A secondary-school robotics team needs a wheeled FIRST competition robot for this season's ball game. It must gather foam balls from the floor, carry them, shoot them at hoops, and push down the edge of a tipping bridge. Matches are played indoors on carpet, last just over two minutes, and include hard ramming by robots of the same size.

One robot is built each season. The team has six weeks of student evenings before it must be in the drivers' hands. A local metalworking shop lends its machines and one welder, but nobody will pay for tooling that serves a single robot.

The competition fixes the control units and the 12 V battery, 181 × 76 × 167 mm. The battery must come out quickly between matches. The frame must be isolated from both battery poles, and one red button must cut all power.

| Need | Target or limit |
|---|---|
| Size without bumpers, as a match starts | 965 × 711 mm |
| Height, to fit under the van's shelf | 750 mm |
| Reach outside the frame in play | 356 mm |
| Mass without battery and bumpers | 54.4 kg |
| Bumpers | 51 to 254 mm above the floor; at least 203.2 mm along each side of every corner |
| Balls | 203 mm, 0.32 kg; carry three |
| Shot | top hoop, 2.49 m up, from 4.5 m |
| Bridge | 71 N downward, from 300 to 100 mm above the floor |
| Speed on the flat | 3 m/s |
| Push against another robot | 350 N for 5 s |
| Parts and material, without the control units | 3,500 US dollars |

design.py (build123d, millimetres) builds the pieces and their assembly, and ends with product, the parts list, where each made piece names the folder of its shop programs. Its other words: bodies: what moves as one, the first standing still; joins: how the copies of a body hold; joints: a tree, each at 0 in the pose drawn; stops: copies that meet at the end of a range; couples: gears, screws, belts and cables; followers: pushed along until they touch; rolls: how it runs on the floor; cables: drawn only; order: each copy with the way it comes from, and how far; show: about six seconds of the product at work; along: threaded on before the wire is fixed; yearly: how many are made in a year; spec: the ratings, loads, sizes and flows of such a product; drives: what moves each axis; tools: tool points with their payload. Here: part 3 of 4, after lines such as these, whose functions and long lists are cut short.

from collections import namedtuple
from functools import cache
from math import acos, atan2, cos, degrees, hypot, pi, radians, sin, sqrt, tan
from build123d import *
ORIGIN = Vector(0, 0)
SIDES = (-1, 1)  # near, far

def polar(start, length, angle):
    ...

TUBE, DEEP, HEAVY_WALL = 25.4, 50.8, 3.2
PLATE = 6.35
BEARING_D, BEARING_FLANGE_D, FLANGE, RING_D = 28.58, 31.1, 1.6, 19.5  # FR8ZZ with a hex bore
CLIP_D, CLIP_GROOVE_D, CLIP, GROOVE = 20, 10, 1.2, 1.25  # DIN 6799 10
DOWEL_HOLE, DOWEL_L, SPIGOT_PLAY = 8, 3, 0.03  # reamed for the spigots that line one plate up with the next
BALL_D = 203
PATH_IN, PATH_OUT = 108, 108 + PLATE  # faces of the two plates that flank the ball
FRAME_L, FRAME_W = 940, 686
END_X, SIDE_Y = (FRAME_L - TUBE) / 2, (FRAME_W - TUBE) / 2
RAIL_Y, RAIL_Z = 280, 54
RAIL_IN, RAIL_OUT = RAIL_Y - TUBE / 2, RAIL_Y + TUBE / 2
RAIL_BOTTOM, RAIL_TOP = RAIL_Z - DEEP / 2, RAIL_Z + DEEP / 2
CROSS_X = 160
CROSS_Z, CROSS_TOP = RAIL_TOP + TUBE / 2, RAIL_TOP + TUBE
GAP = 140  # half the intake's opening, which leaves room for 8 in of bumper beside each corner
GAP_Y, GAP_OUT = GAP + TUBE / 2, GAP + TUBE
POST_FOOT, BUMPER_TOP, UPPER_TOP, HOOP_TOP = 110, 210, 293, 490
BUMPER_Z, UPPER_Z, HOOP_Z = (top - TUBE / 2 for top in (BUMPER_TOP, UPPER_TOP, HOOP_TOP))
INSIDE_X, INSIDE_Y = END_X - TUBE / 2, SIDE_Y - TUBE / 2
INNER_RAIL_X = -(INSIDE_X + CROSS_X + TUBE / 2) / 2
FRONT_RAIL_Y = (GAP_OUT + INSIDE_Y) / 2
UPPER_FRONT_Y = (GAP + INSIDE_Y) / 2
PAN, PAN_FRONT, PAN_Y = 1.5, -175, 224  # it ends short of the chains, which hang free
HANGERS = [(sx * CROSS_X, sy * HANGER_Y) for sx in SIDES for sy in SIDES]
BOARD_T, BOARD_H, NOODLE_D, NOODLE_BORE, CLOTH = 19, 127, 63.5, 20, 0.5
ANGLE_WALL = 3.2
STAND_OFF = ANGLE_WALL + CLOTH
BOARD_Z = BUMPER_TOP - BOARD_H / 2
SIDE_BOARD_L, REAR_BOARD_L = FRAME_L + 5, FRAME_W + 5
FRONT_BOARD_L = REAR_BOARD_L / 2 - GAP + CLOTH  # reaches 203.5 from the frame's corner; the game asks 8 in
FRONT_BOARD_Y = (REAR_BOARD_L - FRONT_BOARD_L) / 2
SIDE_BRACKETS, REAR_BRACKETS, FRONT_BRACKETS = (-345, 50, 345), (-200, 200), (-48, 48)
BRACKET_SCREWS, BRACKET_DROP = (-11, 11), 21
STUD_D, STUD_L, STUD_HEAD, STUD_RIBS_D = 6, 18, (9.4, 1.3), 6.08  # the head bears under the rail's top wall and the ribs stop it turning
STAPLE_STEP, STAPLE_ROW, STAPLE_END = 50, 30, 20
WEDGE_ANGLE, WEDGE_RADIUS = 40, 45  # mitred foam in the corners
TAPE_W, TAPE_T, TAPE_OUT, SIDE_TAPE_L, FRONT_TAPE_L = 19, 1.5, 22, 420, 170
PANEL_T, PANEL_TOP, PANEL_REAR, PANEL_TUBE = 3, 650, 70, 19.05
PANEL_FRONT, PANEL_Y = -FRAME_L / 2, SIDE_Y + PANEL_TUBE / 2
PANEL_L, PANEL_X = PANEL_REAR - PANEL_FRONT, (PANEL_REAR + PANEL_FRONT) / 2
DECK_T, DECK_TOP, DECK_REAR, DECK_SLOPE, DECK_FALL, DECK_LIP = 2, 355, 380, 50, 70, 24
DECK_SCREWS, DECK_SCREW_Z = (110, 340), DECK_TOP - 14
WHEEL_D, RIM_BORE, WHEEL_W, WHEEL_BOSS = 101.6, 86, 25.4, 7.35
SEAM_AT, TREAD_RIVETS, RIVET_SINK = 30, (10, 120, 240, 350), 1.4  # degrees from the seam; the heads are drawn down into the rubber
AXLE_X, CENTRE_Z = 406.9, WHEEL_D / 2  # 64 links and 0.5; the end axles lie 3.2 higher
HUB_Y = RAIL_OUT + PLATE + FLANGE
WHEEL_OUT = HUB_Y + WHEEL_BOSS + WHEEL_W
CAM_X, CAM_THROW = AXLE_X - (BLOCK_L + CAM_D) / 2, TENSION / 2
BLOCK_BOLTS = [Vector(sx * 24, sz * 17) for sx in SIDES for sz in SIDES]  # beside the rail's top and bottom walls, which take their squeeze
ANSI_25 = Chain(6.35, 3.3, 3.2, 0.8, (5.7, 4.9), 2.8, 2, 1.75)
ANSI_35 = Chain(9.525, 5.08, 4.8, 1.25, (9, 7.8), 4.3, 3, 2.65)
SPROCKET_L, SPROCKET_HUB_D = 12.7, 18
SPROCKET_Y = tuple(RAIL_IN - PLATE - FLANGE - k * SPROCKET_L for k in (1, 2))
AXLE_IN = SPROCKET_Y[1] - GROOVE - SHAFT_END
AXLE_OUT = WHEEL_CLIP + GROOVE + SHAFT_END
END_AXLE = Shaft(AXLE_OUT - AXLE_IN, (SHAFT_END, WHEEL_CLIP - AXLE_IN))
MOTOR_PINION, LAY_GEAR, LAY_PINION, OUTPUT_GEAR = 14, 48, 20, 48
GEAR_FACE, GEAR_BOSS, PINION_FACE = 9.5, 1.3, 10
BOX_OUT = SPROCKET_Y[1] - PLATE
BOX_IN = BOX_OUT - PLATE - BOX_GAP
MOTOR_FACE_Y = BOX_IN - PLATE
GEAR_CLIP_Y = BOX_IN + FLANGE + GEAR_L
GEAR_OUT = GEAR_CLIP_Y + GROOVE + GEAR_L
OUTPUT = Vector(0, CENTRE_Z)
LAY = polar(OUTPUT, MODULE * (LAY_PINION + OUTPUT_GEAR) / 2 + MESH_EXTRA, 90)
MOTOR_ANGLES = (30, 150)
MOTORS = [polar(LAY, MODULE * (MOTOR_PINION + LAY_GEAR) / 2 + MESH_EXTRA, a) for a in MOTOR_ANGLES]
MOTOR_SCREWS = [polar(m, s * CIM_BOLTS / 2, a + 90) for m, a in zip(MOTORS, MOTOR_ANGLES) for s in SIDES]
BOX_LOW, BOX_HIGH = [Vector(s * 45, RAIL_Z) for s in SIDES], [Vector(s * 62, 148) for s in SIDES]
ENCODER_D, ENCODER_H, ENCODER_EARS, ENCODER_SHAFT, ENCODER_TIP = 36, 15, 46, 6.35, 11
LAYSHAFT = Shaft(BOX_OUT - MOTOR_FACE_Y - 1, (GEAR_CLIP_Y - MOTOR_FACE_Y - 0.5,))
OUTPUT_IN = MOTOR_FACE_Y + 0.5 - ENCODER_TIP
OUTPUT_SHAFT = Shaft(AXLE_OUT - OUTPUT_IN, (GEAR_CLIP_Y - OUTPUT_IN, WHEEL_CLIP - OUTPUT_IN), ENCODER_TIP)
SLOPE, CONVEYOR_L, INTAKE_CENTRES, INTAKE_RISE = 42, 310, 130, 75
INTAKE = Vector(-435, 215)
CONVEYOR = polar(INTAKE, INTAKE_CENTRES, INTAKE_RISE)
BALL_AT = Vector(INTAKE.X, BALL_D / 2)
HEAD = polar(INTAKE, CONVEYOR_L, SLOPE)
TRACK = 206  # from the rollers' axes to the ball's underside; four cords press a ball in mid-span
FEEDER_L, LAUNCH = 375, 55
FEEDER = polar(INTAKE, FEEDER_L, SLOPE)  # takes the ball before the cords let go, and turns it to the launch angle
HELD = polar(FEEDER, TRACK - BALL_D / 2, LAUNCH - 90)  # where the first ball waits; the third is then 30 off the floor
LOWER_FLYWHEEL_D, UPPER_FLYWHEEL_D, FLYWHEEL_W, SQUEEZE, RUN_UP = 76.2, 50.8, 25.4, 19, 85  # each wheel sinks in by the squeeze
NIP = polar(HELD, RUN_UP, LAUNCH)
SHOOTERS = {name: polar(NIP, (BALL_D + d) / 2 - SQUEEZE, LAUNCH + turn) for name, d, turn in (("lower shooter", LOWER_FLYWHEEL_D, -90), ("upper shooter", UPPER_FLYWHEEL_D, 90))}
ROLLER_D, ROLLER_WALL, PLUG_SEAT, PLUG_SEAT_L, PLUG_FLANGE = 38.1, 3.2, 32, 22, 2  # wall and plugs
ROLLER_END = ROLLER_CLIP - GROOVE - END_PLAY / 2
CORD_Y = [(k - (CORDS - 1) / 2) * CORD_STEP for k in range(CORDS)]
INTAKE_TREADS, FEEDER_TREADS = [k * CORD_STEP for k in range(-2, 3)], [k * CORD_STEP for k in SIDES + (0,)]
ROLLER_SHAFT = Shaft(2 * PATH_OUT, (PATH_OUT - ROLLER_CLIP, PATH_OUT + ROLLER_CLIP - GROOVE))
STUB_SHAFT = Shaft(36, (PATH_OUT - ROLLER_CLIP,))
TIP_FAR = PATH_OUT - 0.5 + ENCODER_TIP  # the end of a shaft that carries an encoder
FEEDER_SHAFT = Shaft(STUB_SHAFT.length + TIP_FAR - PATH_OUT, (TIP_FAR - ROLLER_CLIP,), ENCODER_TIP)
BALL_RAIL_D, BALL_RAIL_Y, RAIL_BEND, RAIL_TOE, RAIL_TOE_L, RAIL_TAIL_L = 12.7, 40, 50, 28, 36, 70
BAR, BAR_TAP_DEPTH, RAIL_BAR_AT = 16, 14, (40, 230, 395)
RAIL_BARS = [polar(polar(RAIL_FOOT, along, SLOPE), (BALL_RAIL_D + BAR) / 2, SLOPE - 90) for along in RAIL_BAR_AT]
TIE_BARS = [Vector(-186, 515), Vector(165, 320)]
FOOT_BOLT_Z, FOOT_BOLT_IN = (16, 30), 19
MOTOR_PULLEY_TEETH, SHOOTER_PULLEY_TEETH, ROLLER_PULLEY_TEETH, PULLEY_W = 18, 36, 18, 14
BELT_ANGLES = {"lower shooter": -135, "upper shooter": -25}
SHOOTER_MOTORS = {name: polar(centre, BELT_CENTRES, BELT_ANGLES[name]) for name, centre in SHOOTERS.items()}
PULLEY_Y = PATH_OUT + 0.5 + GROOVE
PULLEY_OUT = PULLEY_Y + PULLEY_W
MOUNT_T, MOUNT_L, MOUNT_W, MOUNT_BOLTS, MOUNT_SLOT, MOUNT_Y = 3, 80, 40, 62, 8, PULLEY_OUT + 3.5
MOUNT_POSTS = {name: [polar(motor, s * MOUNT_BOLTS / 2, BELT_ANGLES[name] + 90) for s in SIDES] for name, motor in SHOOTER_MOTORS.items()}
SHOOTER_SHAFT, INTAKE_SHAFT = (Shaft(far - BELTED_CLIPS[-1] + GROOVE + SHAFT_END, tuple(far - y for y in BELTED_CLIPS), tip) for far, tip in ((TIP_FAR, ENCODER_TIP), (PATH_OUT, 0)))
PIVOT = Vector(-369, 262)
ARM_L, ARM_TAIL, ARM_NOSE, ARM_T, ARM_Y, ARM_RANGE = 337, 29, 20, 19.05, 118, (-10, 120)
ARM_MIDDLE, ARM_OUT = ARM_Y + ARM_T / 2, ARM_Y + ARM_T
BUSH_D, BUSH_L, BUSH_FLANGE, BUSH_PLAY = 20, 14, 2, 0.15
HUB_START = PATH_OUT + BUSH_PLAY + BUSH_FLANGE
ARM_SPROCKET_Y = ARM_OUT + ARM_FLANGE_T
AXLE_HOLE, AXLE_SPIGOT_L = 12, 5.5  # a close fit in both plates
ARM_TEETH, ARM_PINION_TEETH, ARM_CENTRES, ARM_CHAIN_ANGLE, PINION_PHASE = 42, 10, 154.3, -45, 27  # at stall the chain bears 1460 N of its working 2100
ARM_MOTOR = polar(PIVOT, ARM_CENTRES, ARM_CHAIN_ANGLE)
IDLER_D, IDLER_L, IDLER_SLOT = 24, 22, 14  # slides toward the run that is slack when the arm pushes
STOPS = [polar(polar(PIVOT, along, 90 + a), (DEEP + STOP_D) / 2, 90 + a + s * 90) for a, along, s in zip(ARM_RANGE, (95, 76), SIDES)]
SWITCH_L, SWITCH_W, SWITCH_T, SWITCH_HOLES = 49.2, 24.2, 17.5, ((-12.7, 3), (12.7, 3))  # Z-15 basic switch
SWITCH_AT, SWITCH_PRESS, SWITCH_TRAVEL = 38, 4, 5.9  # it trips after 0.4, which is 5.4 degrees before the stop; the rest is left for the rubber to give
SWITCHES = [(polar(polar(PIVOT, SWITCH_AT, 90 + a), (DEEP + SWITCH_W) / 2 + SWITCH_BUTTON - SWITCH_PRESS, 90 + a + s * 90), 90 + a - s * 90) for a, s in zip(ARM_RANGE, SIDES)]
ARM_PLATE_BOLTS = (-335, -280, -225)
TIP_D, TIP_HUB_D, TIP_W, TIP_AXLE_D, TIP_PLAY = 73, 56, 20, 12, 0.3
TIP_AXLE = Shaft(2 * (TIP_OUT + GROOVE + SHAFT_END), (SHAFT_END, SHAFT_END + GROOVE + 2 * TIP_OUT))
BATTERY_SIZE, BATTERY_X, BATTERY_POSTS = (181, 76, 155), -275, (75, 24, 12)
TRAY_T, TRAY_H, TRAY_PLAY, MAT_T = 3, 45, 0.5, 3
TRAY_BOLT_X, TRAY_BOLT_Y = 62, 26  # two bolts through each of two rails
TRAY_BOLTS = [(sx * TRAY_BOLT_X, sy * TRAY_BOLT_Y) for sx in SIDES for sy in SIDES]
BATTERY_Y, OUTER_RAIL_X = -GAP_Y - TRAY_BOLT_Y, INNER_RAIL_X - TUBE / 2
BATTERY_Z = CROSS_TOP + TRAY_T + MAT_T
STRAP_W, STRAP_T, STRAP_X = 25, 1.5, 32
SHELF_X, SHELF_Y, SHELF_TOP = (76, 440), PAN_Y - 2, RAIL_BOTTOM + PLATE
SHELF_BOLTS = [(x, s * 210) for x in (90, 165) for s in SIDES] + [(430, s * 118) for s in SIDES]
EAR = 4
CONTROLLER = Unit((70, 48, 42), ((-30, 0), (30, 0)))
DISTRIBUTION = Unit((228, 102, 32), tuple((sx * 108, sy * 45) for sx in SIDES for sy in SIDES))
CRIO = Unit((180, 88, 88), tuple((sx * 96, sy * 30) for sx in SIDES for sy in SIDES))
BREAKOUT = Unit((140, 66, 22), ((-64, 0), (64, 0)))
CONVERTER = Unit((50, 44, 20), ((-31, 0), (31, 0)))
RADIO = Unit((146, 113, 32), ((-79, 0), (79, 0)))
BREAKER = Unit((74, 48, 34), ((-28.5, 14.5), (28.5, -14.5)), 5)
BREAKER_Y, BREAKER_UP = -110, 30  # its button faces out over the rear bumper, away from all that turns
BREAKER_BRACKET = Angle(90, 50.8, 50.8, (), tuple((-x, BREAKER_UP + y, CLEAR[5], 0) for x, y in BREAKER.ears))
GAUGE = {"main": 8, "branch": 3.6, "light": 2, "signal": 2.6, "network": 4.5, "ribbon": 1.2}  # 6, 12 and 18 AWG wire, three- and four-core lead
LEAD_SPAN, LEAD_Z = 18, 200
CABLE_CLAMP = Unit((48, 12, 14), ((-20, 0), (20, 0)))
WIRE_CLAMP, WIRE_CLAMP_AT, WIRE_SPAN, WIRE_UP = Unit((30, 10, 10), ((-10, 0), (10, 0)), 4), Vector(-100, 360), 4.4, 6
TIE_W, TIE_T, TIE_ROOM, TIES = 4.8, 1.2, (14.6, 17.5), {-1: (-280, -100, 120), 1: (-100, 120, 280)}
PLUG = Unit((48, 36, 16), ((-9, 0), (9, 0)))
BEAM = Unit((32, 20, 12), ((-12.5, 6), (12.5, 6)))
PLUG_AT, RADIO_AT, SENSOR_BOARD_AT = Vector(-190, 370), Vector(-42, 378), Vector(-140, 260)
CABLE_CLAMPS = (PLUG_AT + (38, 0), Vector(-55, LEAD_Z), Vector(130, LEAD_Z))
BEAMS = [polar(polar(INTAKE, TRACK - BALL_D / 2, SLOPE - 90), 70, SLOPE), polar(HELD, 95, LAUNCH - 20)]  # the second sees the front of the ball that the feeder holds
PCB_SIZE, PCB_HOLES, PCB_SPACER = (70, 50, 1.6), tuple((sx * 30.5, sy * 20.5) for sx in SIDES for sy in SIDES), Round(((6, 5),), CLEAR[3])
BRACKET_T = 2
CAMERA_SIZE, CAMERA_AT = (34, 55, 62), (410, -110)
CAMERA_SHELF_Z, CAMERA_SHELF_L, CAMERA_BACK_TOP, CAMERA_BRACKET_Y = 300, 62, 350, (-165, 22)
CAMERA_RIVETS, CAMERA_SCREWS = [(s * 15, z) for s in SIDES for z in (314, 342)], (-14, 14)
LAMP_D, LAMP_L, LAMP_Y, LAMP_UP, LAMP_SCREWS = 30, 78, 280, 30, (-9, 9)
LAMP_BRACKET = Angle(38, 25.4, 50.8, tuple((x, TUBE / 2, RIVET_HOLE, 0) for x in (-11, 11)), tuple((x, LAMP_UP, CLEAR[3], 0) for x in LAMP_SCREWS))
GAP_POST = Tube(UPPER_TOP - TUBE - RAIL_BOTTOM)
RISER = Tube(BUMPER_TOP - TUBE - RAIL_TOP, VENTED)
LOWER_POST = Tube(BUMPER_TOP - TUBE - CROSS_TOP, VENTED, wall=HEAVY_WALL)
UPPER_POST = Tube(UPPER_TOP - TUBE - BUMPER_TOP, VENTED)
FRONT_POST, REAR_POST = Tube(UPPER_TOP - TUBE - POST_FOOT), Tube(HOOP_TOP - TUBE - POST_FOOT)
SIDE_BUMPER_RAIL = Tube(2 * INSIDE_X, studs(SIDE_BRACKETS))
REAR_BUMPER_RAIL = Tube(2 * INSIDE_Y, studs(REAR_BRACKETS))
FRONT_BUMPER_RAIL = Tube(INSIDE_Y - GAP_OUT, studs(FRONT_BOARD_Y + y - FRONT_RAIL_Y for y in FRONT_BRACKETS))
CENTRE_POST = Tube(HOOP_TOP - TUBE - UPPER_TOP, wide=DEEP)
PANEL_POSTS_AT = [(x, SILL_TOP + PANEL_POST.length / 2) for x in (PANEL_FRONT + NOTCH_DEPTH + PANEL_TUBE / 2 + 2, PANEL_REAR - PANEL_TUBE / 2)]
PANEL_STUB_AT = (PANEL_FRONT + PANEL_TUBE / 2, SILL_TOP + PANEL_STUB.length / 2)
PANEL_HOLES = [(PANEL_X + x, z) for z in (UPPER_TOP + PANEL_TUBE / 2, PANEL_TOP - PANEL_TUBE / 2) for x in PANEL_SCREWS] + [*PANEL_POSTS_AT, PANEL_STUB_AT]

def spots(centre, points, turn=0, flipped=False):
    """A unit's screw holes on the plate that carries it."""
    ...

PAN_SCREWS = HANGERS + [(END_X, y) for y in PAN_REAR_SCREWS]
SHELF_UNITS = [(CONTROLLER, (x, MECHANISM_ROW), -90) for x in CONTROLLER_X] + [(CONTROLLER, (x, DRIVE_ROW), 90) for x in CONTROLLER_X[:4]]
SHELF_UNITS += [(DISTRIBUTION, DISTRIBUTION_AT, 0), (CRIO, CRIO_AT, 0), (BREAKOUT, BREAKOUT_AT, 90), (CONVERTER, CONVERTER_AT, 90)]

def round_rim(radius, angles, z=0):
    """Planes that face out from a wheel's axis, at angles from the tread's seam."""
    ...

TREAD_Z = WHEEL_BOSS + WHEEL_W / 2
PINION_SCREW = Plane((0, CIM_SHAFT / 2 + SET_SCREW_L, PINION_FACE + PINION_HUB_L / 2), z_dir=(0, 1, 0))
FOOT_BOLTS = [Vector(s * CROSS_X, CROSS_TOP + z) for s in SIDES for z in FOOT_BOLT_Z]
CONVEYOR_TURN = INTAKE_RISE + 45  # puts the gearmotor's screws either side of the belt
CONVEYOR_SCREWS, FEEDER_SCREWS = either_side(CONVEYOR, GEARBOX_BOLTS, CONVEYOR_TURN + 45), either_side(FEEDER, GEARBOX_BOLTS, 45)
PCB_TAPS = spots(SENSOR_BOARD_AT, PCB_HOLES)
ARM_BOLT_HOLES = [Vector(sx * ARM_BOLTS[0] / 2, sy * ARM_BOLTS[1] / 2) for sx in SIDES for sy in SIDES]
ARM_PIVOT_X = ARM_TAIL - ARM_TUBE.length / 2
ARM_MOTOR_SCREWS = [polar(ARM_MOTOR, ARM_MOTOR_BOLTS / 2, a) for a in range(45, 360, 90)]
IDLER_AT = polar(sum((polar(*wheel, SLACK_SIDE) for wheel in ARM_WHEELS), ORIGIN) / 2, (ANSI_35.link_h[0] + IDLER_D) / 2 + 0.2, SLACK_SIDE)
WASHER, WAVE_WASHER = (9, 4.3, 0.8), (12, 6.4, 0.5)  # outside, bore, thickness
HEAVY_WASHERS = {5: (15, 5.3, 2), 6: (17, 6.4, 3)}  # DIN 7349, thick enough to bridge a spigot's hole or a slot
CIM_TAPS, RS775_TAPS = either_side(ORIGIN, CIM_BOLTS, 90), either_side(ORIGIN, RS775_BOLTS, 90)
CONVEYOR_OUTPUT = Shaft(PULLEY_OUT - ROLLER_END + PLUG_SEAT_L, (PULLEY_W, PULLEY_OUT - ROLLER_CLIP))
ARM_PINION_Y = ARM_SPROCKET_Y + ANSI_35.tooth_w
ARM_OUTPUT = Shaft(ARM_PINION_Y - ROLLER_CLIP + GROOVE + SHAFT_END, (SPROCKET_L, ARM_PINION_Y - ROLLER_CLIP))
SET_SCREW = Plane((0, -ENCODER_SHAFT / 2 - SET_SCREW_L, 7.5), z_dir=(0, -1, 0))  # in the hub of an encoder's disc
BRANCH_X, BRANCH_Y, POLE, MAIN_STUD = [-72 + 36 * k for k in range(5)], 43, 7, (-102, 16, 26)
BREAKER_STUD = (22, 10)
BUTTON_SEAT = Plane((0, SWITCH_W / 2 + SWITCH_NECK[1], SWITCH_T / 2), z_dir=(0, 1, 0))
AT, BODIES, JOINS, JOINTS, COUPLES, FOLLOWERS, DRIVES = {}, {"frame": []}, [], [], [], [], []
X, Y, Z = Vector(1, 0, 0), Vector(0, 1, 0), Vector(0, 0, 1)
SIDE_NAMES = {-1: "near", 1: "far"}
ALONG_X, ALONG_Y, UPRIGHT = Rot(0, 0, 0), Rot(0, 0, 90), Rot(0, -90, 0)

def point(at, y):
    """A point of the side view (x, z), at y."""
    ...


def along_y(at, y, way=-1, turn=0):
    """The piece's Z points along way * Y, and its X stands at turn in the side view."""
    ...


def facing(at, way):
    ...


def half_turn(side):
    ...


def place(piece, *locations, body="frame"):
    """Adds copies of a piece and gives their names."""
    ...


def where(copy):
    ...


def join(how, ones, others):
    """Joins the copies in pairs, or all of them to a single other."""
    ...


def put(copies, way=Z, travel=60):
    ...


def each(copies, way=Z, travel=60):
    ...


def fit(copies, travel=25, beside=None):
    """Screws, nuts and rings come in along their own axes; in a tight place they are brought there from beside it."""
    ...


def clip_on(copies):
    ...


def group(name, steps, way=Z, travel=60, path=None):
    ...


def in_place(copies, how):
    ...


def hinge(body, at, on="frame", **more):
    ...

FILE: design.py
def bearing(at, body, seat):
    """A flanged bearing, pressed into its seat; gives the step that puts it in."""
    rings = place("Bearing outer ring", at) + place("Bearing inner ring", at, body=body)
    join("press", rings[:1], seat)
    return put(rings, Plane(at).z_dir, 15)


def clips(at, spec, body, turn=0):
    return place("Clip", *(at * Pos(0, 0, z + (GROOVE - CLIP) / 2) * Rot(0, 0, turn) for z in spec.grooves), body=body)


def bolted(screw, heads, grip, nut="Lock nut M5", body="frame", travel=60, beside=None):
    """Screws at heads with lock nuts behind grip; gives their steps."""
    screws = place(screw, *heads, body=body)
    nuts = place(nut, *(at * Pos(0, 0, -grip) * Rot(180, 0, 0) for at in heads), body=body)
    return fit(screws, travel) + [step for copy in nuts for step in fit([copy], 14, beside)]


def washered(screw, seats, travel=25, heavy=0):
    """Screws on M4 washers, or on heavy washers for the thread given; gives their steps."""
    piece, (_, _, thickness) = (f"Heavy washer M{heavy}", HEAVY_WASHERS[heavy]) if heavy else ("Washer", WASHER)
    return fit(place(piece, *seats), 15) + fit(place(screw, *(at * Pos(0, 0, thickness) for at in seats)), travel)


def sleeves(mouths, piece="Tube sleeve", across=TUBE, body="frame"):
    """Sleeves go into a tube by the holes at mouths."""
    return fit(place(piece, *(at * Pos(0, 0, HEAVY_WALL - across) for at in mouths), body=body))


def screwed(copies, ears, height=EAR, screw="Button screw M3x10"):
    """Units come down on their plate and are screwed through their ears."""
    screws = place(screw, *(where(copy).location * Pos(x, y, height) for copy in copies for x, y in ears))
    return fit(copies, 30) + fit(screws, 20)


def wheel(at, body):
    """The tread is glued, wrapped round and riveted. The wheel goes on its axle with a shim."""
    hub, middle = place("Wheel", at, body=body), at * Pos(0, 0, TREAD_Z)
    tread = place("Tread", middle, body=body)
    rivets = place("Tread rivet", *(middle * face.location for face in round_rim(WHEEL_D / 2 - RIVET_SINK, TREAD_RIVETS)), body=body)
    join("glue", tread, hub)
    WHEELS.append([body, tread[0]])
    steps = group(hub[0], put(hub) + in_place(tread, "wound") + fit(rivets, 12), Plane(at).z_dir, 45)
    return steps + fit(place("Shim", at * Pos(0, 0, WHEEL_OUT - HUB_Y), body=body), 15)


def encoder(at, body):
    case, disc = place("Encoder", at), place("Encoder disc", at, body=body)
    ENCODERS[body] = case[0]
    screws = place("Button screw M3x10", *(at * Pos(s * ENCODER_EARS / 2, 0, EAR) for s in SIDES))
    return put(case + disc, Plane(at).z_dir, 20) + fit(screws, 15) + fit(place("Set screw", at * SET_SCREW.location, body=body), 16)


def weld_frame():
    """TIG-welded in a jig, then powder-coated: green, and black where the panels go."""
    rails = place("Drive rail", *(half_turn(s) * Pos(0, -RAIL_Y, RAIL_Z) for s in SIDES))
    rear = place("Rear member", Pos(END_X, 0, RAIL_Z) * ALONG_Y)
    front = place("Front member", *(Pos(-END_X, s * (GAP_OUT + RAIL_IN) / 2, RAIL_Z) * ALONG_Y for s in SIDES))
    cross = place("Cross tube", *(Pos(s * CROSS_X, 0, CROSS_Z) * ALONG_Y for s in SIDES))
    inner = place("Battery rail", Pos(INNER_RAIL_X, -GAP_Y, CROSS_Z)) + place("Arm rail", Pos(INNER_RAIL_X, GAP_Y, CROSS_Z))
    outer = place("Outer battery rail", Pos(OUTER_RAIL_X, BATTERY_Y - TRAY_BOLT_Y, CROSS_Z))

    def posts(piece, spec, foot, xs, y):
        return place(piece, *(Pos(x, s * y, foot + spec.length / 2) * UPRIGHT for x in xs for s in SIDES))

    gap = posts("Gap post", GAP_POST, RAIL_BOTTOM, [-END_X], GAP_Y)
    risers = posts("Riser", RISER, RAIL_TOP, [END_X], RAIL_Y)
    lower = posts("Lower post", LOWER_POST, CROSS_TOP, [-CROSS_X, CROSS_X], SIDE_Y)
    upper = posts("Upper post", UPPER_POST, BUMPER_TOP, [-CROSS_X, CROSS_X], SIDE_Y)
    front_posts = posts("Front post", FRONT_POST, POST_FOOT, [-END_X], SIDE_Y)
    rear_posts = posts("Rear post", REAR_POST, POST_FOOT, [END_X], SIDE_Y)
    sides = place("Side bumper rail", *(half_turn(s) * Pos(0, -SIDE_Y, BUMPER_Z) for s in SIDES))
    back = place("Rear bumper rail", Pos(END_X, 0, BUMPER_Z) * ALONG_Y)
    stubs = place("Front bumper rail", *(Pos(-END_X, s * FRONT_RAIL_Y, BUMPER_Z) * Rot(0, 0, s * 90) for s in SIDES))
    tops = place("Upper rail", *(Pos(-TUBE / 2, s * SIDE_Y, UPPER_Z) for s in SIDES))
    brows = place("Upper front rail", Pos(-END_X, -UPPER_FRONT_Y, UPPER_Z) * ALONG_Y) + place("Lamp rail", Pos(-END_X, UPPER_FRONT_Y, UPPER_Z) * ALONG_Y)
    tie = place("Rear tie", Pos(END_X, 0, UPPER_Z) * ALONG_Y)
    centre = place("Centre post", Pos(END_X, 0, UPPER_TOP + CENTRE_POST.length / 2) * UPRIGHT)
    hoop = place("Hoop rail", Pos(END_X, 0, HOOP_Z) * ALONG_Y)
    bracket = place("Breaker bracket", Pos(FRAME_L / 2 - BREAKER_BRACKET.foot, BREAKER_Y, BUMPER_TOP) * Rot(0, 0, -90))

    def panel(piece, centre, lie):
        return place(piece, *(Pos(point(centre, s * SIDE_Y)) * half_turn(s) * lie for s in SIDES))

    sills, heads = (panel("Panel rail", (PANEL_X, z), ALONG_X) for z in (UPPER_TOP + PANEL_TUBE / 2, PANEL_TOP - PANEL_TUBE / 2))
    stiles, tongues = [copy for at in PANEL_POSTS_AT for copy in panel("Panel post", at, UPRIGHT)], panel("Panel stub", PANEL_STUB_AT, UPRIGHT)
    for ones, others in ((rails, rear), (rails, cross[:1]), (rails, cross[1:]), (front, rails), (gap, front), (inner, gap), (inner + outer, cross[:1]), (outer, front[:1]), (risers, rails),
                         (lower[:2], cross[:1]), (lower[2:], cross[1:]), (lower, sides), (risers, back), (stubs, gap), (front_posts, stubs), (front_posts, sides),
                         (rear_posts, sides), (rear_posts, back), (upper, sides), (upper, tops), (front_posts, tops), (rear_posts, tops), (brows, gap), (brows, tops),
                         (rear_posts, tie), (centre, tie), (rear_posts + centre, hoop), (bracket, back), (sills, tops), (stiles + tongues, sills), (stiles, heads)):
        join("weld", ones, others)
    order = (rails[:1], rear, rails[1:], cross, front, gap, inner, outer, risers, lower, sides, back, stubs, front_posts, rear_posts, upper, tops, brows, bracket, tie, centre, hoop,
             sills, stiles + tongues, heads)
    steps = [step for copies in order for step in put(copies, Z, 300)]
    for rail, spec in zip(sides + back + stubs, (SIDE_BUMPER_RAIL,) * 2 + (REAR_BUMPER_RAIL,) + (FRONT_BUMPER_RAIL,) * 2):
        pins = place("Bumper stud", *(where(rail).location * Pos(hole.x, 0, TUBE / 2 - spec.wall) for hole in spec.holes[::2]))
        join("press", pins, [rail])  # self-clinching
        steps += put(pins, -Z, 45)
    heads = [Pos(x, y, CROSS_TOP) for x, y in HANGERS]
    return steps + put(place("Pan hanger", *(Pos(x, y, RAIL_BOTTOM) for x, y in HANGERS)), -Z, 30) + sleeves(heads) + fit(place("Button screw M5x35", *heads), 40)


def build_drive(side):
    """Two motors, the gearbox and three wheels. The gearbox comes up from below, and comes out that way once the pan is off. The far side is the near one, turned half round."""
    name, out, turned_round = SIDE_NAMES[side], Y * side, half_turn(side)
    drive, lay = f"{name} drive", f"{name} layshaft"
    phase = 180 / LAY_PINION  # the lay pinion turns a gap to the output gear's tooth

    def at(centre, y, outward=True, turn=90):
        return turned_round * along_y(centre, -y, -1 if outward else 1, turn)

    def on_layshaft(y, outward=True):
        return at(LAY, y, outward, 90 + phase)

    inner = place("Motor plate", at(ORIGIN, MOTOR_FACE_Y, turn=0))
    outer = place("Gearbox plate", at(ORIGIN, BOX_OUT, False, 180))
    box = put(inner) + bearing(at(OUTPUT, BOX_IN), drive, inner) + bearing(on_layshaft(BOX_IN), lay, inner)
    layshaft = place("Layshaft", on_layshaft(MOTOR_FACE_Y + 0.5), body=lay)
    lay_gear = place("Lay gear", on_layshaft(BOX_IN + FLANGE), body=lay)
    lay_pinion = place("Lay pinion", on_layshaft(GEAR_OUT, False), body=lay)
    output = place("Output shaft", at(OUTPUT, OUTPUT_IN), body=drive)
    output_gear = place("Output gear", at(OUTPUT, GEAR_OUT, False), body=drive)
    gear_clip, wheel_clip = clips(where(output[0]).location, OUTPUT_SHAFT, drive, 180)
    hinge(drive, at(OUTPUT, RAIL_Y).position)
    hinge(lay, at(LAY, GEAR_CLIP_Y).position)
    COUPLES.append({"follows": lay, "drive": drive, "ratio": -OUTPUT_GEAR / LAY_PINION, "between": lay_pinion + output_gear})
    motors = []
    for k, (centre, angle_up) in enumerate(zip(MOTORS, MOTOR_ANGLES)):
        rotor, mesh = f"{name} motor {k + 1}", angle_up + (180 - phase * LAY_GEAR) / MOTOR_PINION
        motor = place("Drive motor", at(centre, MOTOR_FACE_Y, turn=angle_up)) + place("Drive motor shaft", at(centre, MOTOR_FACE_Y, turn=mesh), body=rotor)
        pinion = place("Motor pinion", at(centre, BOX_IN + FLANGE + GEAR_BOSS, turn=mesh), body=rotor)
        screws = place("Cap screw UNF", *(at(p, BOX_IN) for p in MOTOR_SCREWS[2 * k:2 * k + 2]))
        grub = place("Set screw", where(pinion[0]).location * PINION_SCREW.location, body=rotor)
        hinge(rotor, at(centre, MOTOR_FACE_Y).position)
        COUPLES.append({"follows": rotor, "drive": lay, "ratio": -LAY_GEAR / MOTOR_PINION, "between": pinion + lay_gear})
        box += put(motor, -out, 40) + fit(screws) + put(pinion, out, 30) + fit(grub, 8)
        motors += motor
    DRIVES.append({"joint": drive, "by": motors[:2], "rated": 10, "peak": 35, "speed": 3870})  # both CIM motors, each 0.69 N m at 40 A and 2.42 stalled, through 8.2:1 at 90%; only the first is named
    box += put(lay_gear, out, 30) + put(layshaft, out, 45) + clip_on(clips(where(layshaft[0]).location, LAYSHAFT, lay, 180)) + put(lay_pinion, out, 30)
    box += put(output, out, 45) + put(place("Bearing spacer", at(OUTPUT, BOX_IN + FLANGE), body=drive), out, 150) + clip_on([gear_clip]) + put(output_gear, out, 140)
    box += put(place("Gearbox spacer", *(at(p, BOX_IN - DOWEL_L) for p in BOX_LOW + BOX_HIGH)), out, 35)
    box += group(outer[0], put(outer) + bearing(on_layshaft(BOX_OUT - PLATE, False), lay, outer), out, 130)
    box += put(place("Gearbox standoff", *(at(p, BOX_OUT) for p in BOX_LOW)) + place("Upper standoff", *(at(p, BOX_OUT - DOWEL_L) for p in BOX_HIGH)), out, 30)
    box += washered("Cap screw M5x50", [at(p, MOTOR_FACE_Y, False) for p in BOX_LOW + BOX_HIGH], 60, heavy=5) + encoder(at(OUTPUT, MOTOR_FACE_Y, False, 180), drive)
    sprockets = place("Drive sprocket", *(at(OUTPUT, y) for y in SPROCKET_Y), body=drive)
    box += each(place("Short spacer", at(OUTPUT, GEAR_OUT), body=drive) + sprockets[::-1] + place("Long spacer", at(OUTPUT, SPROCKET_Y[0] + SPROCKET_L), body=drive), out, 130)
    bracket = place("Gearbox bracket", at(ORIGIN, RAIL_OUT + PLATE, False, 180))
    steps = group(f"{name} gearbox", box, path=[-out * (AXLE_OUT - RAIL_IN + 1), -Z * 200])
    steps += group(bracket[0], put(bracket) + bearing(at(OUTPUT, RAIL_OUT + FLANGE, False), drive, bracket), out, 70)
    steps += fit(place("Button screw M5x20", *(at(p, RAIL_OUT + PLATE) for p in BOX_LOW))) + washered("Button screw M5x16", [at(p, RAIL_OUT + PLATE) for p in BOX_HIGH], heavy=5)
    steps += wheel(at(OUTPUT, HUB_Y), drive) + clip_on([wheel_clip])
    for k, end in enumerate(SIDES):
        centre, cam, body = Vector(end * AXLE_X, RAIL_Z), Vector(end * CAM_X, RAIL_Z), f"{name} {'rear' if end != side else 'front'} axle"
        for y, outward in ((RAIL_OUT, True), (RAIL_IN, False)):
            block = place("Bearing block", at(centre, y, outward, 0))
            steps += group(block[0], put(block) + bearing(where(block[0]).location * Pos(0, 0, PLATE) * Rot(0, 0, 90), body, block), where(block[0]).z_dir, 20)
            steps += fit(place("Tension cam", at(cam, y, outward)), 15)
        steps += bolted("Button screw M5x45", [at(p, RAIL_OUT + PLATE) for p in [centre + bolt for bolt in BLOCK_BOLTS] + [cam + (0, CAM_THROW)]], TUBE + 2 * PLATE)
        axle = place("End axle", at(centre, AXLE_IN), body=body)
        stack = place("Drive sprocket", at(centre, SPROCKET_Y[k]), body=body), place("Axle spacer", at(centre, SPROCKET_Y[1 - k]), body=body)
        inner_clip, outer_clip = clips(where(axle[0]).location, END_AXLE, body, 180)
        rise = degrees(atan2(RAIL_Z - CENTRE_Z, end * AXLE_X))
        links = place("Drive chain", at(OUTPUT, SPROCKET_Y[k] + ANSI_25.tooth_w / 2, turn=rise))
        steps += put(axle, out, 80) + each(stack[k] + stack[1 - k], -out, 35) + clip_on([inner_clip])
        steps += wheel(at(centre, HUB_Y), body) + clip_on([outer_clip]) + in_place(links, "threaded")
        hinge(body, at(centre, RAIL_Y).position)
        COUPLES.append({"follows": body, "drive": drive, "between": [*stack[0], sprockets[k]], "belt": links[0]})
    return steps


def build_roller(body, centre, treads, piece, spec, far_plate):
    """A grooved tube on two plugs and a shaft; one with a gearmotor has a stub. Gives the tube, the clips that go on outside the near plate, and the steps."""
    shell = place("Roller", along_y(centre, 0), body=body)
    plugs = place("Roller plug", *(along_y(centre, s * (ROLLER_END - PLUG_SEAT_L), s) for s in SIDES), body=body)
    rubber = place("Roller tread", *(along_y(centre, y) for y in sorted(treads)[::-1]), body=body) if treads else []
    spindle = place(piece, along_y(centre, TIP_FAR if spec.tip else PATH_OUT), body=body)
    rings = clips(where(spindle[0]).location, spec, body)
    join("press", plugs, shell)
    join("glue", rubber, shell)
    hinge(body, point(centre, 0))
    steps = put(shell) + each(rubber, -Y, 200) + fit(plugs, 30) + put(spindle, Y, spec.length + 10) + clip_on(rings[:2])
    return shell, rings[2:], bearing(along_y(centre, PATH_IN), body, far_plate) + group(body, steps, -Y, 30)

def roller_gearmotor(body, centre, y, turn=0):
    """An RS-550, 0.11 N m at 20 A, 0.49 stalled, 19,300 rpm free; the gearbox passes 80%."""
    ratio = ROLLER_RATIOS[body]
    motor = place(f"{body.capitalize()} gearmotor", along_y(centre, y, 1, turn)) + place(f"{body.capitalize()} gearmotor shaft", along_y(centre, y, 1), body=body)
    DRIVES.append({"joint": body, "by": motor, "rated": round(0.11 * 0.8 * ratio, 1), "peak": round(0.49 * 0.8 * ratio, 1), "speed": round(19300 * 6 / ratio)})
    return motor


def build_conveyor_drive(rings):
    """A toothed belt turns the intake roller, which the cords wrap further than the conveyor roller. It is laid round both pulleys, and they slide on together with the gearmotor."""
    motor = roller_gearmotor("conveyor", CONVEYOR, -MOUNT_Y, CONVEYOR_TURN)
    driver, driven = (place("Roller pulley", along_y(centre, -PULLEY_Y), body=body) for body, centre in (("conveyor", CONVEYOR), ("intake roller", INTAKE)))
    outside, inside = clips(along_y(CONVEYOR, -PULLEY_OUT, 1), CONVEYOR_OUTPUT, "conveyor")
    band = place("Intake belt", along_y(INTAKE, -PULLEY_Y - PULLEY_W / 2, -1, INTAKE_RISE))
    COUPLES.append({"follows": "intake roller", "drive": "conveyor", "between": driven + driver, "belt": band[0]})
    steps = clip_on(rings[:1]) + put(place("Mount spacer", *(along_y(p, -PATH_OUT) for p in CONVEYOR_SCREWS)), -Y, 30)
    steps += group("conveyor drive", put(motor) + put(driver, Y, 60) + clip_on([outside]) + put(driven, Y, 30) + in_place(band, "wound"), -Y, 70)
    return steps + clip_on([inside, *rings[1:]]) + fit(place("Button screw M5x35", *(along_y(p, -PATH_IN, 1) for p in CONVEYOR_SCREWS)), 40)


def build_shooter(body, centre, far_plate):
    """Two flywheels and a steel disc on a shaft. Gives the clips that go on outside the near plate, and the steps."""
    spindle = place("Shooter shaft", along_y(centre, TIP_FAR), body=body)
    rings = clips(where(spindle[0]).location, SHOOTER_SHAFT, body)
    disc = place("Inertia disc", along_y(centre, -ROLLER_END, 1), body=body)
    wheels = body.replace("shooter", "flywheel").capitalize()
    near, far = (place(wheels, along_y(centre, 0, s), body=body) + place(f"{SIDE_NAMES[s].capitalize()} sleeve", along_y(centre, s * FLYWHEEL_W, s), body=body) for s in SIDES)
    hinge(body, point(centre, 0))
    steps = put(spindle) + each(far, Y, 140) + each(near + disc, -Y, 150) + clip_on(rings[:2])
    return rings[2:], bearing(along_y(centre, PATH_IN), body, far_plate) + group(body, steps, -Y, 30)


def build_shooter_drive(body, rings):
    """The belt goes over the motor's pulley on the bench, and slides with it on to the plain pulley; the mount is then drawn back and clamped."""
    centre, at, turn, rotor = SHOOTERS[body], SHOOTER_MOTORS[body], BELT_ANGLES[body], f"{body} motor"
    face = along_y(at, -MOUNT_Y - MOUNT_T, 1, turn)
    large, small = place("Shooter pulley", along_y(centre, -PULLEY_Y), body=body), place("Motor pulley", along_y(at, -PULLEY_Y), body=rotor)
    motor = place("Shooter motor", face) + place("Shooter motor shaft", face, body=rotor)
    band = place("Shooter belt", along_y(centre, -PULLEY_Y - PULLEY_W / 2, -1, turn))
    join("press", small, motor[1:])  # with the shaft's tail on the anvil, so that the motor's bearings take none of the force
    hinge(rotor, face.position)
    COUPLES.append({"follows": rotor, "drive": body, "between": small + large, "belt": band[0]})
    DRIVES.append({"joint": body, "by": motor, "rated": 0.32, "peak": 1.48, "speed": 39000})  # an RS-775, 0.17 N m at 20 A, 0.78 stalled, 13,000 rpm free, through 2:1 at 95%
    bench = put(place("Motor mount", along_y(at, -MOUNT_Y, -1, turn))) + put(motor, -Y, 30) + fit(place("Button screw M4x8", *(face * Pos(p + Z * MOUNT_T) for p in RS775_TAPS)))
    bench += put(small, Y, 20) + [{"put": band, "path": [list(point(polar(ORIGIN, 30, turn), 0)), list(Y * 25)]}]
    steps = clip_on(rings[:1]) + put(large, -Y, 45) + clip_on(rings[1:]) + put(place("Mount spacer", *(along_y(p, -PATH_OUT) for p in MOUNT_POSTS[body])), -Y, 30)
    return steps + group(rotor, bench, -Y, 40) + washered("Button screw M5x30", [along_y(p, -MOUNT_Y - MOUNT_T) for p in MOUNT_POSTS[body]], 35, heavy=5)


def build_arm(far_plate):
    """The arm on its axle, between the far side plate and a plate of its own."""

    def screws(y, way):
        return washered("Button screw M6x16", [along_y(PIVOT, y, way)], heavy=6) + fit(place("Button screw M6x20", *(along_y(p, y, way) for p in STOPS)))

    pins = place("Arm axle", along_y(PIVOT, PATH_OUT - AXLE_SPIGOT_L, 1)) + place("Stop pin", *(along_y(p, PATH_OUT, 1) for p in STOPS))
    steps, tip = put(pins, Y, 20) + screws(PATH_IN, -1), polar(PIVOT, ARM_L, 90)
    rubbers = place("Stop rubber", *(along_y(p, ARM_MIDDLE) for p in STOPS))
    join("glue", rubbers, pins[1:])
    switches = place("Limit switch", *(along_y(at, PATH_OUT, 1, turn + 90) for at, turn in SWITCHES))
    steps += put(rubbers, Y, 70)
    for switch, body in zip(switches, ("stowed switch", "down switch")):
        seat = where(switch).location * BUTTON_SEAT.location
        button = place("Limit switch button", seat, body=body)
        JOINTS.append({"name": body, "type": "slide", "on": "frame", "moves": body, "at": list(seat.position), "axis": list(-Plane(seat).z_dir), "range": [0, SWITCH_TRAVEL]})
        FOLLOWERS.append({"joint": body, "between": [*button, "Arm-1"], "toward": -1})
        steps += put([switch, *button], Y, 30) + washered("Button screw M4x25", [where(switch).location * Pos(x, y, SWITCH_T) for x, y in SWITCH_HOLES], 30)
    arm = place("Arm", along_y(polar(PIVOT, -ARM_PIVOT_X, 90), ARM_MIDDLE, turn=90), body="bridge arm")
    hub = place("Arm hub", along_y(PIVOT, HUB_START, 1, 90), body="bridge arm")
    bushes = place("Arm bush", along_y(PIVOT, HUB_START + BUSH_L), along_y(PIVOT, GAP_OUT - BUSH_PLAY - BUSH_FLANGE - BUSH_L, 1), body="bridge arm")
    sprocket = place("Arm sprocket", along_y(PIVOT, ARM_SPROCKET_Y, 1, 90), body="bridge arm")
    tip_axle = place("Tip axle", along_y(tip, ARM_MIDDLE - TIP_AXLE.length / 2, 1), body="bridge arm")
    join("press", bushes, hub)
    join("press", tip_axle, arm)
    hinge("bridge arm", point(PIVOT, ARM_MIDDLE), axis=list(-Y), range=list(ARM_RANGE))
    lever = put(hub) + fit(bushes, 20) + put(arm, -Y, 40) + put(sprocket, Y, 30)
    heads = [along_y(PIVOT, ARM_Y, -1, 90) * Pos(p) for p in ARM_BOLT_HOLES]
    lever += sleeves(heads, "Arm sleeve", ARM_T, "bridge arm") + bolted("Button screw M5x45", heads, ARM_PINION_Y - ARM_Y, body="bridge arm") + put(tip_axle, Y, 70)
    for s in SIDES:
        body, at = f"{SIDE_NAMES[s]} tip wheel", along_y(tip, ARM_MIDDLE + s * (ARM_T / 2 + TIP_PLAY), s)
        core, tyre = place("Tip hub", at, body=body), place("Tip tyre", at * Pos(0, 0, 1 + TIP_W / 2), body=body)
        join("press", tyre, core)
        hinge(body, at.position, on="bridge arm")
        lever += group(body, put(core) + fit(tyre), Y * s, 35)
    lever += clip_on(clips(where(tip_axle[0]).location, TIP_AXLE, "bridge arm"))
    steps += group("bridge arm", lever, Y, 90)
    face, turn = along_y(ARM_MOTOR, GAP_OUT + PLATE), ARM_CHAIN_ANGLE + PINION_PHASE
    motor = place("Arm gearmotor", face) + place("Arm gearmotor shaft", along_y(ARM_MOTOR, GAP_OUT + PLATE, turn=turn), body="arm pinion")
    pinion = place("Arm pinion", along_y(ARM_MOTOR, ARM_PINION_Y, turn=turn), body="arm pinion")
    rings = clips(where(pinion[0]).location, ARM_OUTPUT, "arm pinion")
    carrier = put(place("Arm plate", along_y(ORIGIN, GAP_OUT + PLATE))) + put(motor, Y, 90) + fit(place("Button screw M4x12", *(along_y(p, GAP_OUT) for p in ARM_MOTOR_SCREWS)))
    carrier += put(pinion, -Y, 60) + clip_on(rings[:1]) + put(place("Chain idler", along_y(IDLER_AT, GAP_OUT)), -Y, 30)
    carrier += bolted("Button screw M5x35", [along_y(IDLER_AT, GAP_OUT + PLATE, 1)], PLATE + IDLER_L, travel=40)
    links = place("Arm chain", along_y(PIVOT, ARM_SPROCKET_Y + ANSI_35.tooth_w / 2, turn=ARM_CHAIN_ANGLE))
    steps += bearing(along_y(ARM_MOTOR, PATH_IN, turn=turn), "arm pinion", far_plate) + group("arm drive", carrier, Y, 80)
    steps += screws(GAP_OUT + PLATE, 1) + clip_on(rings[1:]) + in_place(links, "threaded")
    hinge("arm pinion", face.position)
    COUPLES.append({"follows": "arm pinion", "drive": "bridge arm", "between": pinion + sprocket, "belt": links[0]})
    DRIVES.append({"joint": "bridge arm", "by": motor, "rated": 27, "peak": 90, "speed": 107})  # 22.5 N m stalled and 75 rpm free, through 4.2:1 at 95%; rated is 30% of stall, for pushes of a few seconds
    return steps


def build_ball_path():
    """Built up on the far side plate, closed by the near one, and lowered into the frame."""
    far, near = place("Far side plate", along_y(ORIGIN, PATH_OUT)), place("Near side plate", along_y(ORIGIN, -PATH_OUT, 1))
    rail_bars = place("Rail bar", *(facing(point(p, 0), point(polar(ORIGIN, 1, SLOPE - 90), 0)) for p in RAIL_BARS))
    tie_bars = place("Tie bar", *(facing(point(p, 0), Z) for p in TIE_BARS))
    bar_screws = {s: place("Button screw M5x16", *(along_y(p, s * PATH_OUT, s) for p in RAIL_BARS + TIE_BARS)) for s in SIDES}
    steps = put(far) + put(rail_bars + tie_bars, -Y, 30) + fit(bar_screws[1])
    steps += put(place("Ball rail", *(along_y(ORIGIN, s * BALL_RAIL_Y) for s in SIDES)), Z, 40)
    steps += fit(place("Button screw M4x25", *(where(bar).location * Pos(s * BALL_RAIL_Y, 0, BAR / 2) for bar in rail_bars for s in SIDES)), 30)
    shells, rings = {}, {}
    for body, *roller in (("conveyor", CONVEYOR, (), "Stub shaft", STUB_SHAFT), ("intake roller", INTAKE, INTAKE_TREADS, "Intake shaft", INTAKE_SHAFT),
                          ("head roller", HEAD, (), "Roller shaft", ROLLER_SHAFT), ("feeder", FEEDER, FEEDER_TREADS, "Feeder shaft", FEEDER_SHAFT)):
        shells[body], rings[body], more = build_roller(body, *roller, far)
        steps += more
    for body, centre in SHOOTERS.items():
        rings[body], more = build_shooter(body, centre, far)
        steps += more
    lid = put(near) + put(roller_gearmotor("feeder", FEEDER, -PATH_OUT), -Y, 45) + fit(place("Button screw M5x16", *(along_y(p, -PATH_IN, 1) for p in FEEDER_SCREWS)))
    for body, centre in {"conveyor": CONVEYOR, "intake roller": INTAKE, "head roller": HEAD, **SHOOTERS}.items():
        lid += bearing(along_y(centre, -PATH_IN, 1), body, near)
    steps += group("near side", lid, -Y, 60) + fit(bar_screws[-1]) + build_conveyor_drive(rings["intake roller"]) + encoder(along_y(FEEDER, PATH_OUT, 1), "feeder")
    for body, centre in SHOOTERS.items():
        steps += build_shooter_drive(body, rings[body]) + encoder(along_y(centre, PATH_OUT, 1), body)
    cords = place("Cord", *(along_y(ORIGIN, y) for y in CORD_Y))
    COUPLES.append({"follows": "head roller", "drive": "conveyor", "between": shells["head roller"] + shells["conveyor"], "belt": cords[3]})
    steps += in_place(cords, "threaded")  # now that every roller runs at both ends, each cord is cut 8% short, threaded round and butt-welded
    feet = place("Plate foot", *(Pos(e * CROSS_X, s * PATH_IN, CROSS_TOP) * half_turn(s) for s in SIDES for e in SIDES))
    steps += put(feet, -Z, 40) + bolted("Button screw M5x20", [along_y(p, s * PATH_OUT, s) for s in SIDES for p in FOOT_BOLTS], PLATE + ANGLE_WALL, travel=25)
    steps += screwed(place("Beam sensor", *(along_y(p, PATH_OUT, 1) for p in BEAMS)), BEAM.ears) + screwed(place("Radio", along_y(RADIO_AT, PATH_OUT, 1)), RADIO.ears)
    spacer = PCB_SPACER.steps[0][1]
    steps += put(place("Board spacer", *(along_y(p, PATH_OUT, 1) for p in PCB_TAPS)), Y, 15)
    steps += screwed(place("Sensor board", along_y(SENSOR_BOARD_AT, PATH_OUT + spacer, 1, 180)), PCB_HOLES, PCB_SIZE[2], "Button screw M3x12")
    steps += screwed(place("Cable clamp", *(along_y(at, -PATH_OUT, -1, 90) for at in CABLE_CLAMPS)), CABLE_CLAMP.ears)
    steps += screwed(place("Robot plug", along_y(PLUG_AT, -PATH_OUT)), PLUG.ears) + build_arm(far)
    steps = sleeves([along_y((x, CROSS_Z), GAP) for x in ARM_PLATE_BOLTS]) + group("ball path", steps, Z, 600)
    heads = [facing((e * CROSS_X, s * (PATH_IN - FOOT_BOLT_IN), RAIL_TOP), -Z) for s in SIDES for e in SIDES]
    steps += sleeves(heads) + bolted("Button screw M5x40", heads, TUBE + ANGLE_WALL, travel=40, beside=Z * 20)
    return steps + bolted("Button screw M5x40", [along_y((x, CROSS_Z), GAP_OUT + PLATE, 1) for x in ARM_PLATE_BOLTS], TUBE + PLATE, travel=45)


def build_electrics():
    pan_z = RAIL_BOTTOM - PAN
    steps = put(place("Belly pan", Pos(0, 0, pan_z))) + put(place("Electronics plate", Pos(0, 0, RAIL_BOTTOM)))
    steps += fit(place("Washer", *(Pos(x, y, SHELF_TOP) for x, y in SHELF_BOLTS)))
    steps += bolted("Button screw M4x16", [facing((x, y, pan_z), -Z) for x, y in SHELF_BOLTS], PAN + PLATE + WASHER[2], "Lock nut M4", travel=25)
    for piece, unit in (("Speed controller", CONTROLLER), ("Distribution board", DISTRIBUTION), ("Controller", CRIO), ("Digital breakout", BREAKOUT), ("Converter", CONVERTER)):
        steps += screwed(place(piece, *(Pos(*at, SHELF_TOP) * Rot(0, 0, turn) for kind, at, turn in SHELF_UNITS if kind is unit)), unit.ears)
    steps = group("pan", steps, -Z, 130) + washered("Button screw M5x10", [facing((x, y, pan_z), -Z) for x, y in PAN_SCREWS], 15, heavy=5)
    tray, heads = place("Battery tray", Pos(BATTERY_X, BATTERY_Y, CROSS_TOP)), [Pos(BATTERY_X + x, BATTERY_Y + y, CROSS_TOP + TRAY_T) for x, y in TRAY_BOLTS]
    steps += put(tray, Z, 600) + sleeves([at * Pos(0, 0, -TRAY_T - TUBE) * Rot(180, 0, 0) for at in heads]) + bolted("Button screw M5x40", heads, TRAY_T + TUBE, travel=45)
    mat, battery = place("Battery mat", Pos(BATTERY_X, BATTERY_Y, CROSS_TOP + TRAY_T)), place("Battery", Pos(BATTERY_X, BATTERY_Y, BATTERY_Z))
    straps = place("Battery strap", *(Pos(BATTERY_X + s * STRAP_X, BATTERY_Y, BATTERY_Z) for s in SIDES))
    join("glue", mat, tray)
    join("tie", straps, battery)
    steps += put(mat, Z, 600) + put(battery, Z, 600) + in_place(straps, "tied") + put(place("Battery plug", along_y(PLUG_AT - (PLUG.size[0], 0), -PATH_OUT)), -X, 30)
    base = facing((FRAME_L / 2 - BREAKER_BRACKET.foot + ANGLE_WALL, BREAKER_Y, BUMPER_TOP + BREAKER_UP), X)
    steps += put(place("Main breaker", base) + place("Main breaker button", base * Pos(0, 0, BREAKER.size[2] - 4)), X, 55)
    steps += bolted("Button screw M5x16", [base * Pos(x, y, EAR) for x, y in BREAKER.ears], EAR + ANGLE_WALL)
    for k, s in enumerate(SIDES):
        ties = place("Cable tie", *(Pos(x, s * SIDE_Y, BUMPER_Z) * half_turn(s) for x in TIES[s]))
        join("tie", ties, [f"Side bumper rail-{k + 1}"])
        steps += in_place(ties, "tied")
    bracket = put(place("Camera bracket", Pos(INSIDE_X, 0, CAMERA_SHELF_Z))) + put(place("Camera", Pos(*CAMERA_AT, CAMERA_SHELF_Z + BRACKET_T)))
    bracket += fit(place("Button screw M4x8", *(facing((CAMERA_AT[0], CAMERA_AT[1] + y, CAMERA_SHELF_Z), -Z) for y in CAMERA_SCREWS)))
    steps += group("camera", bracket, -X, 40) + fit(place("Camera rivet", *(facing((INSIDE_X - BRACKET_T, y, z), -X) for y, z in CAMERA_RIVETS)), 12)
    stand = Pos(-FRAME_L / 2, LAMP_Y, UPPER_TOP) * Rot(0, 0, -90)
    steps += put(place("Lamp bracket", stand)) + fit(place("Lamp rivet", *(stand * Pos(x, y, ANGLE_WALL) for x, y, *_ in LAMP_BRACKET.foot_holes)), 15)
    steps += fit(place("Signal lamp", facing((ANGLE_WALL - FRAME_L / 2, LAMP_Y, UPPER_TOP + LAMP_UP), X)))
    return steps + fit(place("Button screw M3x10", *(facing((-FRAME_L / 2, LAMP_Y + y, UPPER_TOP + LAMP_UP), -X) for y in LAMP_SCREWS)))


def build_covers():
    near, far = place("Side panel", *(along_y(ORIGIN, s * (PANEL_Y + PANEL_T / 2) + PANEL_T / 2) for s in SIDES))
    steps = put([near]) + fit(place("Wire clamp", along_y(WIRE_CLAMP_AT, -PANEL_Y, 1, 90)))
    steps += bolted("Bright screw M4x12", [along_y(p, -PANEL_Y - PANEL_T) for p in spots(WIRE_CLAMP_AT, WIRE_CLAMP.ears, 90)], PANEL_T + EAR, "Lock nut M4", travel=20)
    steps = group("near panel", steps, -Y, 40) + put([far], Y, 30)
    steps += fit(place("Tapping screw 4.2x9.5", *(along_y(p, s * (PANEL_Y + PANEL_T), s) for s in SIDES for p in PANEL_HOLES)))
    deck, seats = place("Deck", Pos(0, 0, DECK_TOP)), [along_y((x, DECK_SCREW_Z), s * (PANEL_Y + PANEL_T), s) for s in SIDES for x in DECK_SCREWS]
    nuts = place("Clinch nut", *(at * Pos(0, 0, -PANEL_T - DECK_T) * Rot(180, 0, 0) for at in seats))
    join("press", nuts, deck)
    return steps + group("deck", put(deck) + fit(nuts, 10), Z, 380) + washered("Button screw M4x10", seats)


def build_bumper(kind, at, length, brackets, corners, strip=None):
    """Foam is taped to the board, the cloth is stapled behind on all four sides, and the angles hang it on the frame."""
    out, up = Plane(at).z_dir, BOARD_H / 2
    plank, wrapped = place(f"{kind} board", at), place(f"{kind} cover", at * Rot(0, 0, 180) if corners == (-1,) else at)
    steps = put(plank)
    for y in (-NOODLE_D / 2, NOODLE_D / 2):
        foam = place(f"{kind} foam", at * Pos(0, y, BOARD_T + NOODLE_D / 2) * Rot(0, 90, 0))
        wedges = place("Corner foam", *(at * Pos(e * length / 2, y, 0) * Rot(0, e * WEDGE_ANGLE / 2 - 90, 0) * Pos(WEDGE_RADIUS, 0, 0) for e in corners))
        join("glue", wedges + plank, foam)  # held by adhesive tape until the cloth is on
        steps += put(foam, out, 30) + put(wedges, out, 80)
    row = length - 2 * STAPLE_END
    gaps = round(row / STAPLE_STEP)
    behind = [at * Pos(row * (k / gaps - 0.5), s * STAPLE_ROW, -CLOTH) * Rot(180, 0, 0) for k in range(gaps + 1) for s in SIDES]
    behind += [at * Pos(s * row / 2, 0, -CLOTH) * Rot(180, 0, 90) for s in SIDES]
    steps += in_place(wrapped, "wound") + fit(place("Staple", *behind), 15)  # the cloth is wrapped round and folded at the ends
    if strip:
        piece, x = strip
        hooks = place(piece, at * Pos(x, up + CLOTH, TAPE_OUT) * Rot(-90, 0, 0))
        join("sew", hooks, wrapped)
        steps += put(hooks, Z, 10)
    angles = place("Bumper bracket", *(at * Plane((x, up + ANGLE_WALL, -CLOTH), x_dir=-X, z_dir=-Y).location for x in brackets))
    steps += put(angles, -out, 20) + fit(place("Wood screw", *(where(a).location * Pos(x, ANGLE_WALL, BRACKET_DROP) * Rot(-90, 0, 0) for a in angles for x in BRACKET_SCREWS)))
    seats = [where(a).location * Pos(0, ANGLE_WALL + TUBE / 2, 0) * Rot(180, 0, 0) for a in angles]
    washers, nuts = place("Wave washer", *seats), place("Wing nut", *(seat * Pos(0, 0, WAVE_WASHER[2]) for seat in seats))
    return group(plank[0], steps, path=[Z * STUD_L, out * 60]) + fit(washers, 15) + fit(nuts, 15)


def build_bumpers():
    def at(turn, along, half):
        return Rot(0, 0, turn) * along_y((along, BOARD_Z), -half - STAND_OFF)

    steps = []
    for s in SIDES:
        strip = ("Side tape", -s * (SIDE_BOARD_L - SIDE_TAPE_L) / 2)
        steps += build_bumper("Side", at(90 + 90 * s, 0, FRAME_W / 2), SIDE_BOARD_L, SIDE_BRACKETS, SIDES, strip)
        steps += build_bumper("Front", at(-90, -s * FRONT_BOARD_Y, FRAME_L / 2), FRONT_BOARD_L, FRONT_BRACKETS, (-s,), ("Front tape", 0))
    return steps + build_bumper("Rear", at(90, 0, FRAME_L / 2), REAR_BOARD_L, REAR_BRACKETS, SIDES)


WHEELS, ENCODERS, ROLLER_RATIOS = [], {}, {"conveyor": 16, "feeder": 9}
# Screws in tapped metal and set screws go in with threadlocker, which is not listed as a join
ORDER = weld_frame() + build_ball_path() + build_drive(-1) + build_drive(1) + build_electrics() + build_covers() + build_bumpers()
ORDER += put(place("Ball", Pos(point(BALL_AT, 0)), body="ball"), -X, 300)
BALL_SWING, BALL_AWAY = 1500, 2200
JOINTS.append({"name": "ball", "type": "turn-slide", "on": "frame", "moves": "ball", "at": list(point(BALL_AT + (0, BALL_SWING), 0)), "axis": list(-X), "about": list(-Y),
               "range": [0, BALL_AWAY], "after": {"ball.slide": BALL_AWAY}, "loose": True})


def ball_run():
    """One ball's way round the intake roller, up the rails, under the feeder, between the flywheels and out; the rollers turn all the while."""
    foot = polar(INTAKE, TRACK - BALL_D / 2, SLOPE - 90)
    ramp = [polar(INTAKE, TRACK - BALL_D / 2, -80)] + [polar(foot, FEEDER_L * k / 3, SLOPE) for k in range(4)]
    flight = [polar(NIP, 220 * k, LAUNCH) - (0, 8 * k**2) for k in (1, 2, 3, 4)]
    moves, clock = [], 0
    for centres, seconds in ((ramp, 0.25), ((HELD, NIP), 0.1), (flight, 0.12)):
        for centre in centres:
            reach, clock = centre - BALL_AT, clock + seconds
            swing = acos(1 - reach.Y / BALL_SWING)
            move = {"ball.slide": BALL_SWING * sin(swing) - reach.X, "ball.turn": degrees(swing), "conveyor": -900 * (clock + 1), "feeder": -1200 * clock,
                    "lower shooter": 1500 * (clock + 1), "upper shooter": -1500 * (clock + 1)}
            moves.append({"move": {joint: round(value, 1) for joint, value in move.items()}, "seconds": seconds, "steady": True})
    return moves


# ==== Wiring
CABLES = []
POLES = ((-1, "red rubber"), (1, "black rubber"))
LOOP_Z, SIGNAL_Z, MOTOR_Z, HARNESS_Z, ARCH_Z = 92, 114, 165, 186.5, 158  # heights at which the runs lie
HARNESS_Y, WIRE_STEP = INSIDE_Y - 8, 4.5  # the motors' wires are tied along the side bumper rails
# Crimped lugs, the boots that cover them and the small ties on the other runs are left out


def on(copy, x, y, z):
    return where(copy).from_local_coords((x, y, z))


def moved(p, x=None, y=None, z=None):
    return Vector(p.X if x is None else x, p.Y if y is None else y, p.Z if z is None else z)


def cable(kind, finish, start, *legs):
    """From start along straight legs, each a point or the coordinates that change; the corners are bent at a little over three diameters."""
    corners, d = [start], GAUGE[kind]
    for leg in legs:
        corner = moved(corners[-1], **leg) if isinstance(leg, dict) else leg
        corners += [corner] * ((corner - corners[-1]).length > 0.01)
    ways = [(b - a).normalized() for a, b in zip(corners, corners[1:])]
    through = [(start, ways[0])]
    for corner, before, after in zip(corners[1:], ways, ways[1:]):
        reach = 3.3 * d * tan(radians(before.get_angle(after)) / 2)
        through += [(corner - before * reach, before), (corner + after * reach, after)]
    through.append((corners[-1], ways[-1]))
    CABLES.append({"d": d, "finish": finish, "through": [["frame", [round(v, 2) for v in p], [round(v, 4) for v in way]] for p, way in through]})


def hop(kind, finish, start, end, z, *legs):
    """Up from one terminal, across at height z, and down to another."""
    cable(kind, finish, start, dict(z=z), *legs, moved(end, z=z), end)


def wire_supply():
    post_x, post_y, post_h = BATTERY_POSTS
    red, black = (finish for _, finish in POLES)
    posts = [on("Battery-1", s * post_x, -post_y, BATTERY_SIZE[2] + post_h) for s in SIDES]
    inlet, outlet = ([on(copy, e * PLUG.size[0] / 2, s * LEAD_SPAN / 2, PLUG.size[2] / 2) for s in SIDES] for copy, e in (("Battery plug-1", -1), ("Robot plug-1", 1)))
    breaker = [on("Main breaker-1", s * (BREAKER_STUD[0] + 7), s * BREAKER_STUD[1], BREAKER.size[2] / 2) for s in SIDES]
    studs = [on("Distribution board-1", MAIN_STUD[0], s * MAIN_STUD[1], MAIN_STUD[2]) for s in SIDES]
    drop = CABLE_CLAMPS[0].X + 34
    cable("main", red, posts[0], dict(z=inlet[0].Z), dict(y=inlet[0].Y), inlet[0])
    cable("main", black, posts[1], dict(z=320), dict(x=-300), dict(z=inlet[1].Z), dict(y=inlet[1].Y), inlet[1])
    cable("main", red, outlet[0], dict(x=drop), dict(z=LEAD_Z - LEAD_SPAN / 2), dict(x=320), moved(breaker[0], x=380, y=-170), dict(x=breaker[0].X), breaker[0])
    cable("main", red, breaker[1], dict(y=-48), dict(x=300), dict(x=250, y=studs[0].Y), dict(x=studs[0].X), studs[0])
    cable("main", black, outlet[1], dict(x=drop + LEAD_SPAN), dict(z=LEAD_Z + LEAD_SPAN / 2), dict(x=300), dict(y=studs[1].Y), dict(z=137), dict(x=studs[1].X), studs[1])


def branch(k, row, pole):
    return on("Distribution board-1", BRANCH_X[k] + pole * POLE, row * BRANCH_Y, DISTRIBUTION.size[2])
